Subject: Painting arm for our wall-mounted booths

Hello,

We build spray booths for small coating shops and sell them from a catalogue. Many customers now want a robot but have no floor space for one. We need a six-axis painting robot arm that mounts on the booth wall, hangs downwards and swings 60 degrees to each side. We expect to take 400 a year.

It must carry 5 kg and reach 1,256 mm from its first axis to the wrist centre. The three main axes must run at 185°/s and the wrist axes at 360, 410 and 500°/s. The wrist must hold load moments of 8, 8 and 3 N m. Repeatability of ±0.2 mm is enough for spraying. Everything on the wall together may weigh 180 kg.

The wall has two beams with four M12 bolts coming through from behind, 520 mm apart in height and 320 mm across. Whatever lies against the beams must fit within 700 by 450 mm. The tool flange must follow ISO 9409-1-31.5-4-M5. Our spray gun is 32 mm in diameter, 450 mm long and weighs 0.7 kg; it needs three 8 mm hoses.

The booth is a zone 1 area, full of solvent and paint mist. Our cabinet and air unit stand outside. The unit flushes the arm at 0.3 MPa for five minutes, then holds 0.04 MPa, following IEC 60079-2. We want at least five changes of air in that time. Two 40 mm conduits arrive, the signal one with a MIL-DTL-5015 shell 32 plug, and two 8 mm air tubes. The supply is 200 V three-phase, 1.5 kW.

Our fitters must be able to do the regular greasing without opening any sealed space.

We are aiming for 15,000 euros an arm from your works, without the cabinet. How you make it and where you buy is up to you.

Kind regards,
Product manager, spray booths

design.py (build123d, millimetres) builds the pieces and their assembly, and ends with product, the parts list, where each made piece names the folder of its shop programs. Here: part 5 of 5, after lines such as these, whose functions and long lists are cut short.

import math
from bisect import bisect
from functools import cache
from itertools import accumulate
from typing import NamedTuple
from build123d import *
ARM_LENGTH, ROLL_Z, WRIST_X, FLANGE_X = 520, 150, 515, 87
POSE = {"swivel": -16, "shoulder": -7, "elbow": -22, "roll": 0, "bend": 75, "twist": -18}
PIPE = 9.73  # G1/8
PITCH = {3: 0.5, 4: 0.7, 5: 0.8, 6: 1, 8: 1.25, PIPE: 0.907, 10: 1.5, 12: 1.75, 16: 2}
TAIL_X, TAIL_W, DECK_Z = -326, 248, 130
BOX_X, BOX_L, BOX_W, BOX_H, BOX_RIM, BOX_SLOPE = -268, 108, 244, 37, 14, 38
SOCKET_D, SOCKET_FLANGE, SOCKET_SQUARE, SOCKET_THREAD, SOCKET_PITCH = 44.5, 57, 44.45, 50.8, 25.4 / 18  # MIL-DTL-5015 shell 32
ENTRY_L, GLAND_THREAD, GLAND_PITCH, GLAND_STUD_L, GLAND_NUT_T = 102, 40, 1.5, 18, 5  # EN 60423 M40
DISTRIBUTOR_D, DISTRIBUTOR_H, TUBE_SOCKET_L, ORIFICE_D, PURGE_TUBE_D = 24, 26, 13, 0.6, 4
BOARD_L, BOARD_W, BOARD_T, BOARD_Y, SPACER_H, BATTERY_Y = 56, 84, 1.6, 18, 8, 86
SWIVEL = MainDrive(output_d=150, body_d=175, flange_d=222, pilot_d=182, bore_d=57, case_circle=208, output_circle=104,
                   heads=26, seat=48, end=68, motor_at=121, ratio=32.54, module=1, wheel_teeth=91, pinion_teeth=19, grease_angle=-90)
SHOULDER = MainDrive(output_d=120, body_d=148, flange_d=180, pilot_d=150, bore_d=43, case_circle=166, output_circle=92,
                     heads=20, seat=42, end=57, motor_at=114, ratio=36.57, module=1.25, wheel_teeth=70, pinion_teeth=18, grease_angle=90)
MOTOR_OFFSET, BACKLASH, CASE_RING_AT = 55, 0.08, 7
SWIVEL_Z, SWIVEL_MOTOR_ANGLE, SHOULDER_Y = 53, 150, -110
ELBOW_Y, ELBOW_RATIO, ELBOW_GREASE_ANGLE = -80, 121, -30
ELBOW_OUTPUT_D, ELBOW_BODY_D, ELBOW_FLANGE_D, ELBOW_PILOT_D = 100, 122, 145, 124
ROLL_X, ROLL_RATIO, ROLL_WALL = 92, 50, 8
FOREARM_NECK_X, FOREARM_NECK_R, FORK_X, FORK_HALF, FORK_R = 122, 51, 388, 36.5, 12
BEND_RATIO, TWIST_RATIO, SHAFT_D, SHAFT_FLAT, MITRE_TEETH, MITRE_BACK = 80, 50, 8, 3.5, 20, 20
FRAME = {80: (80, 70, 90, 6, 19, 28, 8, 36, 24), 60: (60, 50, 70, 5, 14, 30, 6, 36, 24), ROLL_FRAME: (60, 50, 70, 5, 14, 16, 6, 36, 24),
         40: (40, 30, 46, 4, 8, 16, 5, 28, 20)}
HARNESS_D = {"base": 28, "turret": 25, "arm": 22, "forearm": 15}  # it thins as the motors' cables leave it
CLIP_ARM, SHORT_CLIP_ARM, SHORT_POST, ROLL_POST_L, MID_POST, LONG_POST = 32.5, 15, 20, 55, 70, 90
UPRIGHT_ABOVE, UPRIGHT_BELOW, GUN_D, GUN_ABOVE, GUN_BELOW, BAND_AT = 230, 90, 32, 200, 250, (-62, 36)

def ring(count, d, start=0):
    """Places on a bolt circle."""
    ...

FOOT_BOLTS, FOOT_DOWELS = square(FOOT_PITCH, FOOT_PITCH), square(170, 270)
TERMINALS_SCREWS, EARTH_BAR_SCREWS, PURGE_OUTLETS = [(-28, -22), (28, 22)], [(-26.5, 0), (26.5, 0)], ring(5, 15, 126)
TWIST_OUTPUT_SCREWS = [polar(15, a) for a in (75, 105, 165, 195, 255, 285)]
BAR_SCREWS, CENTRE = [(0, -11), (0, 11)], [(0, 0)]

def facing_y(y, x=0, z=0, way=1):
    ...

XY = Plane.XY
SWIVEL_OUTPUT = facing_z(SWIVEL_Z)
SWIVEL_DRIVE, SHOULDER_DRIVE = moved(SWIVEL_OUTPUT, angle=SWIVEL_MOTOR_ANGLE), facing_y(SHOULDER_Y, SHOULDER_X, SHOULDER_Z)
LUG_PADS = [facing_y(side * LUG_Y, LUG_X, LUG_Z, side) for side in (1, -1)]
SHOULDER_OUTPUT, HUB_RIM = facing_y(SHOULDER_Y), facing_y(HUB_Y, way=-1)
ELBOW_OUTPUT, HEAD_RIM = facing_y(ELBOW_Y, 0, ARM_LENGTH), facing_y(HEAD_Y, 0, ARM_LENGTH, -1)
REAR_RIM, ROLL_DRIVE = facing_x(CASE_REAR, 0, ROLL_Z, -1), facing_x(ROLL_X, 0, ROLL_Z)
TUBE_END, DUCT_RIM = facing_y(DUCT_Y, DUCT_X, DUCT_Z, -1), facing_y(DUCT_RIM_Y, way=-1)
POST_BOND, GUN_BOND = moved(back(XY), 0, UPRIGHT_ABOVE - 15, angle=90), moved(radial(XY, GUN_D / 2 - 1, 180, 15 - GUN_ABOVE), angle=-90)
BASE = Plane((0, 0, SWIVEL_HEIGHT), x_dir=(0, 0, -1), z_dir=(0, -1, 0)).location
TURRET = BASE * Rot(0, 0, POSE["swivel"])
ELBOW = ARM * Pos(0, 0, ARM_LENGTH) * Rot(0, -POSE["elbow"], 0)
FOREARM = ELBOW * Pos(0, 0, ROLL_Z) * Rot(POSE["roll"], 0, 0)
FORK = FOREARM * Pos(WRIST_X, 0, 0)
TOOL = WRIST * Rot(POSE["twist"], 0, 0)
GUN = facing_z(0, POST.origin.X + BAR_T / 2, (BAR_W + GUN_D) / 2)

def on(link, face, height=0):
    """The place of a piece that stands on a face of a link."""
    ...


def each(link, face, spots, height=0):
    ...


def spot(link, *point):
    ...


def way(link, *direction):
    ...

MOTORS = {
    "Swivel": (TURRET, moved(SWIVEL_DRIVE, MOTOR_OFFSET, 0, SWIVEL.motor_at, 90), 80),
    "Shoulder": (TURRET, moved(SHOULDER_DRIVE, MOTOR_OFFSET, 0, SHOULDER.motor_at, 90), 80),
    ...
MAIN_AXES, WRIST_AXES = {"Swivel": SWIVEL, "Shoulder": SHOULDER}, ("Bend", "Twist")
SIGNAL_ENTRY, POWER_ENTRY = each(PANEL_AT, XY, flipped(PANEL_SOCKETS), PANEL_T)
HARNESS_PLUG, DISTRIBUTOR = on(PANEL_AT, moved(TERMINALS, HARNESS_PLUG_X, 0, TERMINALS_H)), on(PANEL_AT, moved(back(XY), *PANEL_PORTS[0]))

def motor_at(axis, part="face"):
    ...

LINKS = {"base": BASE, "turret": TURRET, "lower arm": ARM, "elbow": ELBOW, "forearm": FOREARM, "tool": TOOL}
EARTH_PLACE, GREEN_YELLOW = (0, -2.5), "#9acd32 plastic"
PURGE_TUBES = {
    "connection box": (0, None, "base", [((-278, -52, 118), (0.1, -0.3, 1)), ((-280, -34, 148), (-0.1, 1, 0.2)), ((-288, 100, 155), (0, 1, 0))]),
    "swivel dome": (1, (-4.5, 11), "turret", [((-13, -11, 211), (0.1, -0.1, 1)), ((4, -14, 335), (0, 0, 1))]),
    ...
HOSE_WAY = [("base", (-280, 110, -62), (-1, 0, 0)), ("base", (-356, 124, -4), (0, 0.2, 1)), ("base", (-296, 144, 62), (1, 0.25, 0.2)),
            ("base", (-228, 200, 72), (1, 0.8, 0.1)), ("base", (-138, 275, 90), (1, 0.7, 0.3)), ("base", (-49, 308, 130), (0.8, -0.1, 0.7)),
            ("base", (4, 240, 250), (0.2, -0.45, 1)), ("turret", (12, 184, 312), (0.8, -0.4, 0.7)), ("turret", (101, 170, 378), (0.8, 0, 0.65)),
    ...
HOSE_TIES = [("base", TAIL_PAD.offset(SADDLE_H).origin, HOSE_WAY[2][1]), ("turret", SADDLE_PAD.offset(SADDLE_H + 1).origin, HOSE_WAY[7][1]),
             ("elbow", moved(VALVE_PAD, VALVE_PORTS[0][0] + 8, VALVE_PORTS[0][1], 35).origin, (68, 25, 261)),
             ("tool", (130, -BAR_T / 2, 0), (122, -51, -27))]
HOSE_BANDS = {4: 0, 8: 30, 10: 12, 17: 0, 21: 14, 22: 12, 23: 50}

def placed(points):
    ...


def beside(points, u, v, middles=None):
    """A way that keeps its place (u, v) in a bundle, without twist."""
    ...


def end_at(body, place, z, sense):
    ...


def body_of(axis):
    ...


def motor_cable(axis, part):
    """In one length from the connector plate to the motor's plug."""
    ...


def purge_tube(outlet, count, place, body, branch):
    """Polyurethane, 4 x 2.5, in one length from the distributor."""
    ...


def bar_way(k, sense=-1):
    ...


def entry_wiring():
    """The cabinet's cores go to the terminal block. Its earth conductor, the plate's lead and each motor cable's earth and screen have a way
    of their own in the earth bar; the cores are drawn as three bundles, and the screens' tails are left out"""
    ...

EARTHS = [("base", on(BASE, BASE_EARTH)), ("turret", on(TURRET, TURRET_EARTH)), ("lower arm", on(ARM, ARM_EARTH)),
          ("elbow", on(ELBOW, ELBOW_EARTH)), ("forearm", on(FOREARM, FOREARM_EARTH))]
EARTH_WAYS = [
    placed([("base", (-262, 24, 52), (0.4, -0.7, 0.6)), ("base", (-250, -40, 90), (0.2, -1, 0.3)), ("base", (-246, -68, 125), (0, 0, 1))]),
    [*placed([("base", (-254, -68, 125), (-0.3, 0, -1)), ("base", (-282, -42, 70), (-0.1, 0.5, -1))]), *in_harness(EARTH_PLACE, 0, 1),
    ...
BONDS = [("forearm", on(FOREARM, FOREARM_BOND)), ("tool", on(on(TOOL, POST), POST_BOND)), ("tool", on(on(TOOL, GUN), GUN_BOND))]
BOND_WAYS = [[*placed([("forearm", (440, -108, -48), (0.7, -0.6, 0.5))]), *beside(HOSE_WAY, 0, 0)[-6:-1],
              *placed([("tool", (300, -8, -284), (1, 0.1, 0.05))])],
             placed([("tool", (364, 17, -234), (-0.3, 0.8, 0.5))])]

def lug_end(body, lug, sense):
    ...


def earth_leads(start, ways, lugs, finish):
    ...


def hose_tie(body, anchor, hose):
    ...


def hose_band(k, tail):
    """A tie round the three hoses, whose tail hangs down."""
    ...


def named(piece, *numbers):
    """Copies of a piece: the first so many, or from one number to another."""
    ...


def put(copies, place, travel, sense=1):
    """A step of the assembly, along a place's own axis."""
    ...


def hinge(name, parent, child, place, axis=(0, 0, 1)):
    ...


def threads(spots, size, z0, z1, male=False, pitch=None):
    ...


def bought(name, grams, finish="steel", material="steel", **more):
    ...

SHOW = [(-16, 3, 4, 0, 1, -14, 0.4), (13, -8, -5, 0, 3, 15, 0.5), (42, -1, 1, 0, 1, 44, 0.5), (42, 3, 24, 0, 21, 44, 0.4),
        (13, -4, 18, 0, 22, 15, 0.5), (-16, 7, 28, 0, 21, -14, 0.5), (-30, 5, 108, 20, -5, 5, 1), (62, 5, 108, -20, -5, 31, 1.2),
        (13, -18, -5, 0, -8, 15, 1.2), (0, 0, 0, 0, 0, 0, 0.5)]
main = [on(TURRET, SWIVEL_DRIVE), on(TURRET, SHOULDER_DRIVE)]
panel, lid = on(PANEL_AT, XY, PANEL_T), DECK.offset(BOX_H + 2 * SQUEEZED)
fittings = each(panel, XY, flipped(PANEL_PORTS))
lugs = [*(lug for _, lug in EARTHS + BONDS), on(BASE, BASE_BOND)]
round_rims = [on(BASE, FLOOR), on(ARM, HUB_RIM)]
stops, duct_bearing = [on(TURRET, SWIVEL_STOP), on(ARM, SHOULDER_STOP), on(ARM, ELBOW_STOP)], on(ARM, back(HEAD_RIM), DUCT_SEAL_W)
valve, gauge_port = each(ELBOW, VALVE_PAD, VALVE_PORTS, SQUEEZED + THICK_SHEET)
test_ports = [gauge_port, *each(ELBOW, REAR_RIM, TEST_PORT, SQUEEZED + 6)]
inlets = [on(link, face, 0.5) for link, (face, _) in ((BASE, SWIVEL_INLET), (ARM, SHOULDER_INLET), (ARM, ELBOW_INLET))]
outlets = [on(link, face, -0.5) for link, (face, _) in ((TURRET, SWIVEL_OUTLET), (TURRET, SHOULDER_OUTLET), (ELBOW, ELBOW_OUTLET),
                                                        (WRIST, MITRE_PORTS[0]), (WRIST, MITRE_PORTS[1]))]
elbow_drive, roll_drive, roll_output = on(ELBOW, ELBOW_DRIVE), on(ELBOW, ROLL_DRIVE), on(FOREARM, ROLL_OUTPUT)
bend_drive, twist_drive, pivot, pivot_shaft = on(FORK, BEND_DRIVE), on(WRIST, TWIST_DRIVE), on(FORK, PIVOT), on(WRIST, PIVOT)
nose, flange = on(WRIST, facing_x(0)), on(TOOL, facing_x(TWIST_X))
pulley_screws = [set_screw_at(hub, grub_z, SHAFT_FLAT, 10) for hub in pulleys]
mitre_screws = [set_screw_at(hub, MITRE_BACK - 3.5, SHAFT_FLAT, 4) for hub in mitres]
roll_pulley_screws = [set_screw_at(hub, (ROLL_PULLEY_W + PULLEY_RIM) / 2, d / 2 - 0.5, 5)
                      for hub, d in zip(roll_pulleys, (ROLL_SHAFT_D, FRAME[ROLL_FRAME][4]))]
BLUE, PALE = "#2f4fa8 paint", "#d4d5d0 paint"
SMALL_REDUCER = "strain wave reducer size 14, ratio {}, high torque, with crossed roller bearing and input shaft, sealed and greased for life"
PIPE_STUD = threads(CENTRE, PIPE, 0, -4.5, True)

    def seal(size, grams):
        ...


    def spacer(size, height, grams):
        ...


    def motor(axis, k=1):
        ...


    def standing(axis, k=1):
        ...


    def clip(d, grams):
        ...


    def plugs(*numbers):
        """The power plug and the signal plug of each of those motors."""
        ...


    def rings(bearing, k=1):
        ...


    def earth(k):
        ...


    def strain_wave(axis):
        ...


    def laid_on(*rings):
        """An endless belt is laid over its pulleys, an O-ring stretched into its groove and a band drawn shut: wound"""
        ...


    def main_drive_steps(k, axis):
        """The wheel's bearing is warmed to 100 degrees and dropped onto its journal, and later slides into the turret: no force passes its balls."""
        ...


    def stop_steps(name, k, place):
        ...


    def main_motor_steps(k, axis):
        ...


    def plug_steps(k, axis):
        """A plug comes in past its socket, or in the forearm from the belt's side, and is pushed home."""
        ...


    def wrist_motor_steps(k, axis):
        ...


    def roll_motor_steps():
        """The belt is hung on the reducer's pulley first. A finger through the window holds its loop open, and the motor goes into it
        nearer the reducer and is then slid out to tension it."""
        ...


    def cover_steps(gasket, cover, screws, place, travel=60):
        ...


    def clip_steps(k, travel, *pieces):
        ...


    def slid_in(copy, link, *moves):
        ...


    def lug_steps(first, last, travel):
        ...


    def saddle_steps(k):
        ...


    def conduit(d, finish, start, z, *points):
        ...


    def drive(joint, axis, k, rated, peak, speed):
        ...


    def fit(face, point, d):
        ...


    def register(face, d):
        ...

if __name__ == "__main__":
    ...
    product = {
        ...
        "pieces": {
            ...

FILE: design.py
            "Twist reducer output": bought(SMALL_REDUCER.format(TWIST_RATIO), 110, threads=threads(TWIST_OUTPUT_SCREWS, 3, 0, 8.5)),
            "Twist wave generator": bought(SMALL_REDUCER.format(TWIST_RATIO), 65),
            "Mitre gear": bought("hardened mitre bevel gear, module 1, 20 teeth, bore 8", 16, threads=[
                {"male": False, "d": 3, "pitch": 0.5, "from": [8, 0, MITRE_BACK - 3.5], "to": [SHAFT_FLAT, 0, MITRE_BACK - 3.5]}]),
            "Roll belt": bought("antistatic toothed belt HTD 213-3M-9, 3 mm pitch", 5, "black rubber", "rubber CR"),
            "Bend belt": bought("antistatic toothed belt HTD 426-3M-6, 3 mm pitch", 7, "black rubber", "rubber CR"),
            "Twist belt": bought("antistatic toothed belt HTD 585-3M-6, 3 mm pitch", 9, "black rubber", "rubber CR"),
            "Swivel seal": seal("175x200x10", 95), "Tube seal": seal("35x47x7", 9), "Duct seal": seal("80x100x7", 30), "Shaft seal": seal("10x14x3", 0.5),
            "Roll seal": seal("90x100x5", 12), "Bend seal": seal("56x66x5", 8), "Pivot seal": seal("25x37x5", 5), "Flange seal": seal("45x56x4", 6),
            "Stop sleeve": bought("polyurethane bush for a 20 mm pin, 19.5 x 26 x 27, 95 Shore A", 7, "black plastic", "TPE"),
            "Elbow stop sleeve": bought("polyurethane bush for a 16 mm pin, 15.5 x 22 x 27, 95 Shore A", 6, "black plastic", "TPE"),
            **dict.fromkeys(("Drain plug", "Grease plug"),
                            bought("hexagon socket pipe plug DIN 906 R1/8", 4, "zinc steel", threads=threads(CENTRE, PIPE, 0, 8, True))),
            "Grease nipple": bought("grease nipple R1/8", 8, "zinc steel", threads=threads(CENTRE, PIPE, 0, -7, True)),
            "Hose fitting": bought("push-in fitting G1/8 for 8 mm tube, with sealing ring", 16, "nickel", "brass", threads=PIPE_STUD),
            "Purge distributor": bought("push-in distributor G1/8 for five 4 mm tubes, with 0.6 mm orifices and sealing ring", 75, "nickel", "brass",
                                        threads=PIPE_STUD),
            "Test point": bought("self-sealing pressure test point G1/8 with cap", 22, "nickel", "brass", threads=PIPE_STUD),
            "Earth lug": bought("crimp ring terminal M5, 4 mm2, angled 45 degrees", 2, "tin", "copper"),
            "Gear shim": bought("shim ring 8 x 10 x 1, chosen in steps of 0.05 for the backlash", 0.2),
            "Pulley spacer": bought("bearing spacer 8 x 10 x 3.5", 0.8),
            "Exhaust valve": bought("over-pressure relief valve G1/8, 0.05 MPa", 110, "nickel", "brass", threads=PIPE_STUD),
            "Hose saddle": bought("heavy cable-tie saddle for two M6 screws", 30, BLUE, "aluminium"),
            # only intrinsically safe circuits are mated outside the purged rooms
            "Signal socket": bought("flange socket MIL-DTL-5015 shell 32, 54 contacts 13 A, keyed, sealed, with flange O-ring", 190, "nickel",
                                    "aluminium", threads=threads(CENTRE, SOCKET_THREAD, 26, 8, True, SOCKET_PITCH)),
            "Signal conduit plug": bought("plug MIL-DTL-5015 shell 32 with conduit gland, 54 contacts 13 A, keyed", 380, "nickel", "aluminium",
                                          threads=threads(CENTRE, SOCKET_THREAD, 12, 26, False, SOCKET_PITCH)),
            "Power gland": bought("barrier cable gland M40 x 1.5, Ex db eb IIC, for 40 mm flexible conduit, with O-ring", 680, "nickel", "brass",
                                  threads=threads(CENTRE, GLAND_THREAD, 0, -GLAND_STUD_L, True, GLAND_PITCH)),
            "Gland nut": bought("earthing lock nut M40 x 1.5, with teeth that cut through paint", 24, "nickel", "brass",
                                threads=threads(CENTRE, GLAND_THREAD, 0, GLAND_NUT_T, False, GLAND_PITCH)),
            "Terminal block": bought("plug-in terminal block, 30 ways, 2.5 mm2, 500 V 23 A", 90, "grey plastic", "PA6 V0"),
            "Harness plug": bought("keyed latching plug, 30 ways, 500 V 23 A", 35, "black plastic", "PA6 V0"),
            "Earth bar": bought("earth terminal bar, 16 ways in two rows, 4 mm2", 50, "brass", "brass"),
            "Panel earth lug": bought("crimp ring terminal M4, 4 mm2, angled 45 degrees", 2, "tin", "copper"),
            "Power plug": bought("keyed latching motor plug M17, 7 pins, 630 V 20 A", 45, "nickel", "zinc"),
            "Wrist power plug": bought("keyed latching motor plug 12 mm, 6 pins, 250 V 5 A", 4, "black plastic", "PBT-GF30 V0"),
            "Signal plug": bought("keyed latching screened encoder plug 9.5 mm, 6 pins", 8, "nickel", "brass"),
            "Board spacer": spacer(3, SPACER_H, 1.6), "Short post": spacer(5, SHORT_POST, 9), "Middle post": spacer(5, MID_POST, 32),
            "Roll post": spacer(5, ROLL_POST_L, 25),
            "Guard bush": bought("push-on cable bush (grommet) for the end of a 20 mm tube", 1, "black plastic", "PA6"),
            "Neck bush": bought("push-in cable bush (grommet) for a 23 mm hole", 2, "black plastic", "PA6"),
            "Long post": spacer(5, LONG_POST, 42), "Base clip": clip(HARNESS_D["base"], 11), "Harness clip": clip(HARNESS_D["turret"], 10),
            "Arm clip": clip(HARNESS_D["arm"], 9), "Forearm clip": clip(HARNESS_D["forearm"], 6),
            "Encoder battery": bought("encoder backup battery ER6V, primary lithium 3.6 V 2 Ah, with protection resistor, holder and lead", 30,
                                      "white plastic", "ABS V0"),
            "Applicator": bought("automatic air spray gun, pencil type, 32 x 450", 700, "#ddd0bb plastic", "acetal (POM)",
                                 threads=[{"male": False, "d": 5, "pitch": PITCH[5], "from": tuple(GUN_BOND.origin),
                                           "to": tuple(GUN_BOND.offset(-8.5).origin)}]),
            "Gun band": bought("stainless steel band clip (hose clamp), 8 wide", 14, "stainless steel", "stainless steel 304", flexible=True),
        },
        "bodies": {
            "base": ["Wall plate-1", "Base-1"],
            "turret": ["Turret-1", "Swivel reducer case-1", "Shoulder reducer case-1", "Swivel case O-ring-1", "Shoulder case O-ring-1",
                       *named("Main case screw", 24), *named("Tube seal", 4), *standing("Main", 1), *standing("Main", 2),
                       *named("Main motor O-ring", 2), *named("Main motor screw", 8), *plugs(1, 2), *named("Wheel bearing outer ring", 2),
                       *named("Grease plug", 2), "Stop pin-1", "Stop sleeve-1", *earth(2),
                       "Swivel gasket-1", "Swivel dome-1", "Shoulder gasket-1", "Shoulder dome-1", *named("Dome screw", 12),
                       *named("Lifting block", 2), *named("Block screw", 4), *named("Hose saddle", 2), *named("Saddle screw", 4),
                       *named("Long post", 2), *named("Harness clip", 2), *named("Clip screw", 2, 3)],
            "lower arm": ["Lower arm-1", "Shoulder reducer carrier-1", "Shoulder cable tube-1", *named("Main output screw", 9, 16),
                          *named("Output dowel", 2, 3), "Shoulder output O-ring-1", "Elbow output O-ring-1", *earth(3),
                          "Cover O-ring-2", "Round cover-2", *named("Hub screw", 6), "Duct seal-1", "Duct bearing outer ring-1",
                          "Stop pin-2", "Stop sleeve-2", "Elbow stop pin-1", "Elbow stop sleeve-1",
                          *named("Output washer", 9, 22), *named("Grease nipple", 2, 3), *named("Gallery O-ring", 2, 3),
                          "Elbow reducer carrier-1", *named("Elbow output screw", 6), "Short post-1", "Arm clip-1", "Clip screw-5"],
            "elbow": ["Elbow housing-1", "Elbow reducer case-1", *named("Elbow case screw", 12), *standing("Elbow"), *named("Elbow motor screw", 4),
                      "Elbow case O-ring-1", "Elbow motor O-ring-1", "Valve gasket-1", "Duct sleeve-1", "Duct bearing inner ring-1", *earth(4),
                      *plugs(3, 4), "Grease plug-3", "Elbow gasket-1", "Elbow dome-1", *named("Dome screw", 13, 17), "Rear gasket-1",
                      "Rear cover-1", *named("Rear screw", 6), "Valve plate-1", *named("Valve plate screw", 4), "Exhaust valve-1",
                      *named("Test point", 2), "Hose saddle-3", *named("Saddle screw", 5, 6), "Tube O-ring-1", "Cable duct-1", "Duct gasket-1",
                      "Duct cover-1", *named("Duct screw", 11), *standing("Roll"), "Roll motor plate-1", *named("Roll motor screw", 4),
                      *named("Roll plate screw", 2), "Roll belt-1", "Roll reducer case-1", *named("Roll fixed screw", 8), "Roll seal-1",
                      "Middle post-1", "Arm clip-3", "Clip screw-4", "Short post-2", "Arm clip-2", "Clip screw-6",
                      "Roll post-1", "Forearm clip-2", "Clip screw-8"],
            "forearm": ["Forearm-1", "Roll reducer output-1", *named("Roll output screw", 8), "Cable guard-1", *named("Side gasket", 2),
                        *named("Side cover", 2), *named("Side screw", 24), *standing("Wrist", 1), *standing("Wrist", 2), *plugs(5, 6),
                        *named("Motor plate", 2), *named("Wrist motor screw", 4), *named("Plate screw", 4), "Bend belt-1", "Twist belt-1",
                        "Bend reducer case-1", *named("Cheek screw", 16), "Pivot housing-1", "Pivot bearing inner ring-1",
                        *named("Shaft bearing outer ring", 2), *named("Shaft seal", 2), "Roll O-ring-1", *named("Wrist O-ring", 2), *earth(5), *earth(6),
                        "Middle post-2", "Forearm clip-1", "Clip screw-7", "Guard bush-1", "Neck bush-1"],
            "wrist": ["Wrist body-1", "Bend reducer output-1", *named("Bend output screw", 6), "Bend seal-1", "Pivot seal-1",
                      "Pivot bearing outer ring-1", "Twist reducer case-1", "Wrist cap-1", *named("Cap screw", 8), "Flange seal-1",
                      "Wrist O-ring-3", "Nose O-ring-1", *named("Grease plug", 4, 5)],
            "tool": ["Tool flange-1", "Twist reducer output-1", *named("Flange screw", 6), "Tool dowel-1", "Gun adapter-1",
                     *named("Adapter screw", 4), *earth(7), *earth(8),
                     "Gun bar-1", *named("Bar screw", 2), "Gun post-1", *named("Post screw", 2), "Applicator-1", *named("Gun band", 2)],
            "swivel wheel": ["Swivel centre wheel-1", "Swivel reducer input-1", *named("Wheel screw", 6), "Wheel bearing inner ring-1"],
            "swivel rotor": ["Main motor rotor-1", "Swivel pinion-1", "Pinion screw-1"],
            "shoulder wheel": ["Shoulder centre wheel-1", "Shoulder reducer input-1", *named("Wheel screw", 7, 12), "Wheel bearing inner ring-2"],
            "shoulder rotor": ["Main motor rotor-2", "Shoulder pinion-1", "Pinion screw-2"],
            "elbow rotor": ["Elbow motor rotor-1", "Elbow input gear-1", "Input gear screw-1"],
            "roll rotor": ["Roll motor rotor-1", "Roll motor pulley-1", "Roll set screw-2"],
            "roll input": ["Roll wave generator-1", "Roll pulley-1", "Roll set screw-1"],
            "bend input": ["Bend wave generator-1", "Pulley-3", "Pulley set screw-3"],
            "twist input": ["Twist wave generator-1", "Gear shim-1", "Mitre gear-1", "Mitre set screw-1"],
            "pivot shaft": ["Pivot shaft-1", *named("Shaft bearing inner ring", 2), "Mitre gear-2", "Mitre set screw-2", "Pulley-4",
                            "Pulley set screw-4", "Gear shim-2", "Pulley spacer-1"],
            **{f"{axis.lower()} rotor": [f"Wrist motor rotor-{k}", f"Pulley-{k}", f"Pulley set screw-{k}"] for k, axis in enumerate(WRIST_AXES, 1)},
        },
        # Dowels (m6 in H7) and bearing rings (k5, N7) are tight transition fits, held by floors and shoulders: press
        "joins": [
            ["Foot dowel-1", "Wall plate-1", "press"], ["Foot dowel-2", "Wall plate-1", "press"], ["Swivel seal-1", "Base-1", "press"],
            *([copy, f"{axis} reducer carrier-1", "press"] for k, axis in enumerate(MAIN_AXES, 1)
              for copy in (f"{axis} cable tube-1", f"Output dowel-{k}")),
            *([copy, "Turret-1", "press"] for copy in named("Tube seal", 4)), ["Duct seal-1", "Lower arm-1", "press"],
            ["Output dowel-3", "Elbow reducer carrier-1", "press"], ["Roll seal-1", "Elbow housing-1", "press"],
            ["Cable guard-1", "Forearm-1", "press"], ["Bend seal-1", "Wrist body-1", "press"], ["Pivot seal-1", "Wrist body-1", "press"],
            ["Guard bush-1", "Cable guard-1", "press"], ["Neck bush-1", "Forearm-1", "press"],
            ["Pivot bearing outer ring-1", "Wrist body-1", "press"], ["Pivot bearing inner ring-1", "Pivot housing-1", "press"],
            *([f"Shaft {piece}-{k}", "Pivot housing-1", "press"] for piece in ("bearing outer ring", "seal") for k in (1, 2)),
            *([f"Shaft bearing inner ring-{k}", "Pivot shaft-1", "press"] for k in (1, 2)),
            ["Flange seal-1", "Wrist cap-1", "press"], ["Tool dowel-1", "Tool flange-1", "press"],
            *([f"Gun band-{k}", held, "clamp"] for k in (1, 2) for held in ("Gun post-1", "Applicator-1")),
            *([f"Wheel bearing inner ring-{k}", f"{axis} centre wheel-1", "press"] for k, axis in enumerate(MAIN_AXES, 1)),
            ["Duct sleeve-1", "Cable duct-1", "press"], ["Duct bearing inner ring-1", "Duct sleeve-1", "press"],
            ["Duct bearing outer ring-1", "Lower arm-1", "press"],
            *([f"Stop pin-{k}", held, "press"] for k, link in enumerate(("Turret-1", "Lower arm-1"), 1) for held in (link, f"Stop sleeve-{k}")),
            ["Elbow stop pin-1", "Lower arm-1", "press"], ["Elbow stop pin-1", "Elbow stop sleeve-1", "press"],
            ["Harness plug-1", "Terminal block-1", "snap"],
            *([plug, part, "snap"]
              for k, unit in enumerate([motor("Main", 1), motor("Main", 2), motor("Elbow"), motor("Roll"), motor("Wrist", 1), motor("Wrist", 2)], 1)
              for plug, part in zip(plugs(k), unit[2:])),
        ],
        "joints": [
            # the motor's brake holds the swivel through its reducer
            hinge("swivel", "base", "turret", main[0]) | {"holds_by": ["Swivel reducer case-1", "Swivel reducer carrier-1"]},
            hinge("shoulder", "turret", "lower arm", main[1]),
            hinge("elbow", "lower arm", "elbow", elbow_drive, (0, 0, -1)),
            hinge("roll", "elbow", "forearm", roll_drive),
            hinge("bend", "forearm", "wrist", FORK, (0, 1, 0)),
            hinge("twist", "wrist", "tool", flange),
            *(hinge(f"{axis.lower()} wheel", "turret", f"{axis.lower()} wheel", place) for axis, place in zip(MAIN_AXES, main)),
            *(hinge(f"{axis.lower()} rotor", body_of(axis), f"{axis.lower()} rotor", motor_at(axis)) for axis in MOTORS),
            hinge("roll input", "elbow", "roll input", roll_drive),
            hinge("bend input", "forearm", "bend input", bend_drive),
            hinge("twist input", "wrist", "twist input", flange),
            hinge("pivot shaft", "wrist", "pivot shaft", pivot * Pos(0, 0, FORK_HALF), (0, 0, -1)),
        ],
        "couples": [
            *({"follows": f"{axis.lower()} wheel", "drive": axis.lower(), "ratio": sense * size.ratio,
               "between": [f"{axis} reducer input-1", f"{axis} reducer carrier-1"], "unit": True}
              for (axis, size), sense in zip(MAIN_AXES.items(), (1, -1))),
            *({"follows": f"{axis.lower()} rotor", "drive": f"{axis.lower()} wheel", "ratio": -size.wheel_teeth / size.pinion_teeth,
               "between": [f"{axis} pinion-1", f"{axis} centre wheel-1"]} for axis, size in MAIN_AXES.items()),
            {"follows": "elbow rotor", "drive": "elbow", "ratio": ELBOW_RATIO, "between": ["Elbow input gear-1", "Elbow reducer carrier-1"],
             "unit": True},
            {"follows": "roll input", "drive": "roll", "ratio": -ROLL_RATIO, "between": ["Roll wave generator-1", "Roll reducer output-1"],
             "unit": True},
            {"follows": "bend input", "drive": "bend", "ratio": -BEND_RATIO, "between": ["Bend wave generator-1", "Bend reducer output-1"],
             "unit": True},
            {"follows": "twist input", "drive": "twist", "ratio": -TWIST_RATIO, "between": ["Twist wave generator-1", "Twist reducer output-1"],
             "unit": True},
            {"follows": "pivot shaft", "drive": "twist input", "ratio": 1, "between": ["Mitre gear-2", "Mitre gear-1"]},
            {"follows": "roll rotor", "drive": "roll input", "between": ["Roll motor pulley-1", "Roll pulley-1"], "belt": "Roll belt-1"},
            {"follows": "bend rotor", "drive": "bend input", "between": ["Pulley-1", "Pulley-3"], "belt": "Bend belt-1"},
            # the bend turns this belt too, one to one, which the controller takes out; a couple has one driver only
            {"follows": "twist rotor", "drive": "pivot shaft", "between": ["Pulley-2", "Pulley-4"], "belt": "Twist belt-1"},
        ],
        # Rated and peak are the motor's torque (three times rated at peak) through ratio and losses, or the reducer's limit if that is less:
        #   swivel    3.18 x 155.8 x 0.8, 4810 rpm; reducer 490 and 1225      roll   (0.64 x 1.43 - 0.45) x 50 x 0.8, 4290 rpm; reducer 34 and 56
        #   shoulder  3.18 x 142.2 x 0.8, 4390 rpm; reducer 343 and 857       bend   0.32 x 80 x 0.7, 5470 rpm; reducer 14 and 30
        #   elbow     1.27 x 121 x 0.82, 3730 rpm; reducer 167 and 412        twist  0.32 x 50 x 0.65, 4170 rpm; reducer 7 and 23
        # The roll reducer's seals and bearings take 0.45 N m at its input at full speed.
        "drives": [
            drive("swivel", "Main", 1, 395, 1180, 185), drive("shoulder", "Main", 2, 340, 850, 185), drive("elbow", "Elbow", 1, 125, 375, 185),
            drive("roll", "Roll", 1, 18, 56, 360), drive("bend", "Wrist", 1, 14, 30, 410), drive("twist", "Wrist", 2, 7, 23, 500) | {"with": "bend"},
        ],
        "tools": [{"on": "Tool flange-1", "at": spot(TOOL, FLANGE_X, 0, 0), "payload_kg": 5}],
        # Rails, all from the cabinet outside the booth, whose two-channel stop circuit and purge pressure switches cut the first two:
        #   motor power  six servo amplifiers, 200 V three-phase, 1.5 kVA; peak 17, 20, 9, 5, 3 and 3 A   terminal block, orange cables
        #   brakes       24 V, 2.5 A in all, one relay output for each brake                              terminal block, orange cables
        #   encoders     5 V, 0.9 A, and a serial line each, through safety barriers                      signal socket, green cables
        #   backup       3.6 V, 0.2 mA, from the encoder battery through the battery board                signal socket, green cables
        # Power comes in unbroken through the gland and is joined inside the purged room: opening that drops the pressure, which cuts it.
        # Each motor has one orange cable (U, V, W, earth and the brake's pair) and one green one (5 V, backup and data pairs).
        # The phases are 1.5 mm2 for swivel and shoulder, 0.75 mm2 for the elbow and 0.25 mm2 for roll, bend and twist; all are screened.
        # The terminal block's 30 ways take the 18 phases and the 12 brake cores. The earth bar takes 15 conductors: the cabinet's earth, six
        # motors' earths, six screens, the plate's lead, and a lead of 1.5 mm2 to a screw of its own in each casting. The cabinet fuses each rail.
        # The cables are rated for 360 degrees of twist a metre. Free length from clip to clip, and the most twist: swivel 0.48 m, 60 degrees;
        # shoulder 0.37 m, 120 (harness clip 2 is a size too large, and only guides them); elbow 0.57 m, 140; roll 0.55 m, 190. For the roll
        # only the six lines that go on to the forearm are clipped, on its axis; they run straight through the guard and on in the coil.
        "cables": [
            *(motor_cable(axis, part) for axis in MOTORS for part in ("brake", "encoder")),
            *entry_wiring(),
            *earth_leads(bar_way(1, 1), EARTH_WAYS, EARTHS, GREEN_YELLOW),
            *earth_leads(lug_end(*BONDS[0], 1), BOND_WAYS, BONDS[1:], "#d8d8c8 plastic"),
            # the booth's bonding conductor, 4 mm2, from the wall behind the plate
            {"d": 4, "finish": GREEN_YELLOW,
             "through": [lug_end("base", lugs[-1], 1), *placed([("base", (-96, -170, 34), (0, -1, -0.2)), ("base", (-96, -212, -62), (0, 0, -1))])]},
            *(purge_tube(outlet, *tube) for outlet, tube in zip(each(DISTRIBUTOR, XY, PURGE_OUTLETS), PURGE_TUBES.values())),
            # battery to board, and board to the signal socket
            *({"d": 1.4, "finish": f"{colour} plastic",
               "through": placed([("base", (BOX_X + 12 * side, BATTERY_Y - 9, DECK_Z + 12), (-side, -1, 0)),
                                  ("base", (BOX_X + side, BOARD_Y + BOARD_W / 2 - 2, DECK_Z + 12), (0, -1, 0))])}
              for colour, side in (("red", 1), ("black", -1))),
            {"d": 4, "finish": "grey rubber", "through": [*placed([("base", (BOX_X, BOARD_Y - BOARD_W / 2 + 2, DECK_Z + 11.7), (0, -1, 0)),
                                                                   ("base", (BOX_X, -62, DECK_Z - 18), (0, -0.1, -1))]),
                                                          end_at("base", SIGNAL_ENTRY, -24, 1)]},
            # paint, atomising air and trigger air, from the booth's wall behind the plate; they never enter the purged rooms
            *({"d": 8, "finish": "#d8d8c8 plastic",
               "through": [*beside(HOSE_WAY, u, v), end_at("tool", on(TOOL, GUN) * Pos(1.4 * u, 1.4 * v), -GUN_ABOVE, 1)]} for u, v in ring(3, 10)),
            *(hose_tie(*tie) for tie in HOSE_TIES),  # each tie is drawn as one strand
            *(hose_band(*band) for band in HOSE_BANDS.items()),
            # the two conduits and the purge air's supply and return, as far as the booth's side wall
            conduit(40, "light grey plastic", SIGNAL_ENTRY, ENTRY_L, ((-562, -200, 60), (0, -1, -0.1)), ((-400, -400, 20), (0.6, -0.8, -0.1)),
                    ((-345, -700, 0), (0, -1, 0)), ((-358, -1110, 0), (0, -1, 0))),
            conduit(40, "light grey plastic", POWER_ENTRY, ENTRY_L, ((-566, -60, 22), (0, -1, -0.3)), ((-400, -330, -22), (0.6, -0.8, 0)),
                    ((-345, -700, -44), (0, -1, 0)), ((-358, -1110, -44), (0, -1, 0))),
            *(conduit(8, "red plastic", fitting, 22, ((-590 + 9 * k, -170, 84), (0, -1, 0)), ((-412 + 9 * k, -410, 46), (0.6, -0.8, -0.1)),
                      ((-361 + 9 * k, -700, 24), (0, -1, 0)), ((-360 + 9 * k, -1110, 24), (0, -1, 0))) for k, fitting in enumerate(fittings)),
        ],
        "order": [
            {"put": ["Base-1"]}, put("Drain plug-1", BASE, 20, -1), put("Swivel seal-1", BASE, 100), put("Grease nipple-1", inlets[0], 40),
            put("Hose guard-1", BASE, 150), put(named("Guard screw", 2), BASE, 160),
            {"group": "turret", "steps": [{"put": ["Turret-1"]}, *main_drive_steps(1, "Swivel"), *stop_steps("Stop", 1, stops[0])]},
            put("@turret", BASE, 150), put(named("Output washer", 8), BASE, 100, -1), put(named("Main output screw", 8), BASE, 100, -1),
            *main_motor_steps(1, "Swivel"), *main_drive_steps(2, "Shoulder"), *main_motor_steps(2, "Shoulder"),
            put("Shoulder output O-ring-1", main[1], 20, -1),
            {"group": "lower arm", "steps": [{"put": ["Lower arm-1"]}, *stop_steps("Stop", 2, stops[1]), *stop_steps("Elbow stop", 1, stops[2]),
                                             put("Grease nipple-2", inlets[1], 30), put("Grease nipple-3", inlets[2], 30)]},
            put("@lower arm", main[1], 200, -1), put(named("Output washer", 9, 16), main[1], 110, -1),
            put(named("Main output screw", 9, 16), main[1], 110, -1),
            {"group": "elbow", "steps": [
                {"put": ["Elbow housing-1"]}, put("Grease plug-3", outlets[2], 30),
                # the dowel is pressed in on the bench, with the carrier's back on the anvil
                {"group": "Elbow reducer", "steps": [{"put": ["Elbow reducer case-1", "Elbow reducer carrier-1"]},
                                                     put("Output dowel-3", elbow_drive, 20, -1), laid_on("Elbow case O-ring-1")]},
                put("@Elbow reducer", elbow_drive, 170, -1), put(named("Elbow case screw", 12), elbow_drive, 150, -1),
                put(["Elbow output O-ring-1", "Gallery O-ring-3"], elbow_drive, 20, -1),
                put("Elbow motor O-ring-1", elbow_drive, 120),
                {"group": "Elbow motor", "steps": [{"put": motor("Elbow")}, put("Elbow input gear-1", elbow_drive, 40, -1),
                                                   put("Input gear screw-1", elbow_drive, 70, -1)]},
                put("@Elbow motor", elbow_drive, 190), put(named("Elbow motor screw", 4), elbow_drive, 170)]},
            put("@elbow", elbow_drive, 320), put(named("Output washer", 17, 22), elbow_drive, 130, -1),
            put(named("Elbow output screw", 6), elbow_drive, 130, -1), put(rings("Duct"), elbow_drive, 70, -1),
            put("Duct seal-1", elbow_drive, 70, -1),
            {"group": "duct", "steps": [{"put": ["Cable duct-1"]}, put("Duct sleeve-1", elbow_drive, 30)]},
            *cover_steps("Tube O-ring-1", "@duct", named("Duct screw", 4), on(ELBOW, TUBE_END)),
            {"group": "forearm", "steps": [
                {"put": ["Forearm-1"]}, put("Cable guard-1", roll_output, 40, -1), slid_in("Neck bush-1", FOREARM, (40, 0, 0), (0, 90, 0)),
                {"group": "roll reducer", "steps": [strain_wave("Roll"), laid_on("Roll O-ring-1")]}, put("@roll reducer", roll_output, 100, -1),
                put(named("Roll output screw", 8), roll_output, 90, -1), put("Roll pulley-1", roll_output, 30, -1),
                put("Roll set screw-1", roll_pulley_screws[0], 70), put("Guard bush-1", roll_output, 20, -1),
                {"group": "wrist", "steps": [{"put": ["Wrist body-1"]}, put("Bend seal-1", bend_drive, 20),
                                             *(put(f"Grease plug-{k}", outlets[k - 1], 20) for k in (4, 5))]},
                put("@wrist", roll_output, 120),
                {"group": "bend reducer", "steps": [strain_wave("Bend"), laid_on("Wrist O-ring-1")]}, put("@bend reducer", bend_drive, 60),
                put(named("Cheek screw", 8), bend_drive, 40),
                put(named("Bend output screw", 6), pivot, 110), put("Pulley-3", bend_drive, 30), put("Pulley set screw-3", pulley_screws[2], 20),
                put(rings("Pivot"), pivot, 60), put("Pivot seal-1", pivot, 50),
                {"group": "twist reducer", "steps": [
                    strain_wave("Twist"), laid_on("Wrist O-ring-3"), put("Gear shim-1", nose, 30, -1), put("Mitre gear-1", nose, 30, -1),
                    put("Mitre set screw-1", mitre_screws[0], 40),
                    {"group": "tool flange", "steps": [{"put": ["Tool flange-1"]}, put("Tool dowel-1", flange, 20)]},
                    put("@tool flange", nose, 20), put(named("Flange screw", 6), nose, 30)]},
                put("Nose O-ring-1", nose, 20), put("@twist reducer", nose, 60), put("Wrist cap-1", nose, 50), put(named("Cap screw", 8), nose, 60),
                put("Flange seal-1", nose, 30),
                {"group": "pivot", "steps": [
                    {"put": ["Pivot housing-1"]}, put("Shaft seal-1", pivot, 20, -1), put("Shaft seal-2", pivot, 20), put("Pivot shaft-1", pivot, 60),
                    put(rings("Shaft"), pivot, 20, -1), put(rings("Shaft", 2), pivot, 30),  # each with a sleeve that bears on both its rings
                    put("Gear shim-2", pivot, 30, -1), put("Mitre gear-2", pivot, 30, -1), put("Mitre set screw-2", mitre_screws[1], 40),
                    laid_on("Wrist O-ring-2"), put("Pulley spacer-1", pivot, 30), put("Pulley-4", pivot, 30),
                    put("Pulley set screw-4", pulley_screws[3], 40)]},
                put("@pivot", pivot, 80), put(named("Cheek screw", 9, 16), pivot, 40),
                *wrist_motor_steps(1, "Bend"), *wrist_motor_steps(2, "Twist")]},
            put("Roll seal-1", roll_drive, 30), put("@forearm", roll_drive, 100), put(named("Roll fixed screw", 8), roll_drive, 140, -1),
            *roll_motor_steps(),
            {"group": "connector plate", "steps": [
                {"put": ["Connector plate-1"]}, put([*named("Hose fitting", 2), "Power gland-1"], panel, 50),
                *(put(copy, panel, 50, -1) for copy in ("Gland nut-1", "Purge distributor-1", "Terminal block-1", "Earth bar-1",
                                                        named("Terminal screw", 4), "Panel earth lug-1", "Panel earth screw-1", "Harness plug-1"))]},
            # The plate is wired on the bench. Its cables and tubes are threaded through the arm one at a time, plug first and the thickest
            # first, as it goes on; those of the signal socket follow through the socket's hole.
            *cover_steps("Connector gasket-1", "@connector plate", named("Panel screw", 8), panel),
            put("Signal socket-1", panel, 50), put(named("Socket screw", 4), panel, 50),
            *(step for k, axis in enumerate(MOTORS, 1) for step in plug_steps(k, axis)),
            slid_in("Base clip-1", BASE, (0, 0, 20), (-15, -33.3, 0), (0, 0, 120)), *clip_steps(1, 120), *lug_steps(1, 5, 150),
            *clip_steps(2, 160, "Long post-1", "Harness clip-1"), *clip_steps(3, 190, "Long post-2", "Harness clip-2"),
            *clip_steps(4, 130, "Middle post-1", "Arm clip-3"), *clip_steps(5, 80, "Short post-1", "Arm clip-1"),

            *clip_steps(6, 60, "Short post-2", "Arm clip-2"), *clip_steps(7, 130, "Middle post-2", "Forearm clip-1"),
            *clip_steps(8, 140, "Roll post-1", "Forearm clip-2"),
            *cover_steps("Duct gasket-1", "Duct cover-1", named("Duct screw", 5, 11), on(ELBOW, DUCT_RIM)),
            *cover_steps("Side gasket-1", "Side cover-1", named("Side screw", 12), bend_drive),
            *cover_steps("Side gasket-2", "Side cover-2", named("Side screw", 13, 24), pivot),
            *cover_steps("Rear gasket-1", "Rear cover-1", named("Rear screw", 6), on(ELBOW, REAR_RIM), 100), put("Test point-2", test_ports[1], 80),
            *cover_steps("Elbow gasket-1", "Elbow dome-1", named("Dome screw", 13, 17), elbow_drive, 90),
            *cover_steps("Shoulder gasket-1", "Shoulder dome-1", named("Dome screw", 9, 12), main[1], 90),
            *cover_steps("Swivel gasket-1", "Swivel dome-1", named("Dome screw", 8), BASE, 140),
            *cover_steps("Cover O-ring-2", "Round cover-2", named("Hub screw", 6), round_rims[1]),
            *cover_steps("Valve gasket-1", "Valve plate-1", named("Valve plate screw", 4), valve), put(["Exhaust valve-1", "Test point-1"], valve, 30),
            *(step for k, face in enumerate(LUG_PADS, 1)
              for step in (put(f"Lifting block-{k}", on(TURRET, face), 80), put(named("Block screw", 2 * k - 1, 2 * k), on(TURRET, face), 80))),
            *saddle_steps(1), *saddle_steps(2), *saddle_steps(3), *saddle_steps(4),
            put(named("Board spacer", 4), BASE, 60), put("Battery board-1", BASE, 60), put(named("Board screw", 4), BASE, 60),
            put("Encoder battery-1", BASE, 60), put(named("Battery screw", 2), BASE, 60), put("Box gasket-1", BASE, 60),
            put("Connection box-1", BASE, 60),
            *cover_steps("Box gasket-2", "Box lid-1", named("Box screw", 8), BASE),
            *cover_steps("Cover O-ring-1", "Round cover-1", named("Floor screw", 6), round_rims[0]),
            {"group": "wall plate", "steps": [{"put": ["Wall plate-1"]}, put(named("Foot dowel", 2), BASE, 30)]},
            put("@wall plate", BASE, 40, -1),
            *({"put": [f"Anchor {piece}-{k}"], "path": [tuple(Vector(way(BASE, 0, 0, 1)) * 66), tuple(Vector(way(BASE, 0, y, 0)) * 150)]}
              for k, (_, y) in enumerate(FOOT_BOLTS, 1) for piece in ("washer", "bolt")),
            put("Signal conduit plug-1", panel, 50),
            {"group": "gun bracket", "steps": [{"put": ["Gun adapter-1"]}, put("Gun bar-1", flange, 20), put(named("Bar screw", 2), flange, 40, -1)]},
            put("@gun bracket", flange, 30), put(named("Adapter screw", 4), flange, 40), put("Gun post-1", flange, 30),
            put(named("Post screw", 2), flange, 40), put("Applicator-1", on(TOOL, facing_y(0)), 60),
            laid_on(*named("Gun band", 2)), *lug_steps(6, 9, 30),
            # last, the reducers and the mitre gears are greased with their outlets open, and each axis is mastered
        ],
        "show": [{"move": dict(zip(POSE, angles)), "seconds": seconds} for *angles, seconds in SHOW],
        "stands": False,
        "mounted": ["Wall plate-1"],
        "tolerances": {
            "Base": {"general": "ISO 2768-mK", "datums": [[0, 120, 0], [SWIVEL.output_d / 2, 0, SWIVEL_Z + 1]],
                     "features": [register(SWIVEL_OUTPUT, SWIVEL.output_d)]},
            "Lower arm": {"general": "ISO 2768-mK", "datums": [[30, SHOULDER_Y, 0], [0, SHOULDER_Y + 1, 0]],
                          "features": [register(SHOULDER_OUTPUT, SHOULDER.output_d), register(ELBOW_OUTPUT, ELBOW_OUTPUT_D)]},
            "Turret": {"general": "ISO 2768-mK", "datums": [[104, 0, SWIVEL_Z + SWIVEL.seat], [0, 0, SWIVEL_Z + SWIVEL.seat + 8]],
                       "features": [seat for face, size in ((SWIVEL_DRIVE, SWIVEL), (SHOULDER_DRIVE, SHOULDER)) for seat in (
                           fit(face, (0, 0, size.seat + 8), size.pilot_d), fit(face, (MOTOR_OFFSET, 0, size.motor_at - 2.5), FRAME[80][1]))]},
            "together": [["Wall plate", "Base"]],
        },
        # Purge: before the motors get power, the air unit feeds 0.3 MPa for five minutes with its valve on the return line open. Each of the
        # five orifices meters 10.6 l/min, 53 litres in all, to the far end of one blind room: eight fillings of the largest, the shoulder
        # motor's, and together eight of all the rooms' 33 litres on the way back. Then the return is shut and 0.04 MPa held; the valve on
        # the elbow opens only above that. The flows are those from the inlet and from each tube's end to the return.
        # 110 kg of robot, 48 kg of wall plate and 2 kg of bracket and applicator
        "spec": {"grams": 160000, "volts": 200, "watts": 1500,
                 "flows": [{"of": "air", "bar": 0.5, "in": mouth, "out": spot(fittings[1], 0, 0, 15), "bore": bore_d}
                           for mouth, bore_d in ((spot(fittings[0], 0, 0, 15), ORIFICE_D),
                                                 *((spot(LINKS[body], *branch[-1][0]), 4) for _, _, body, branch in PURGE_TUBES.values()))]},
    }
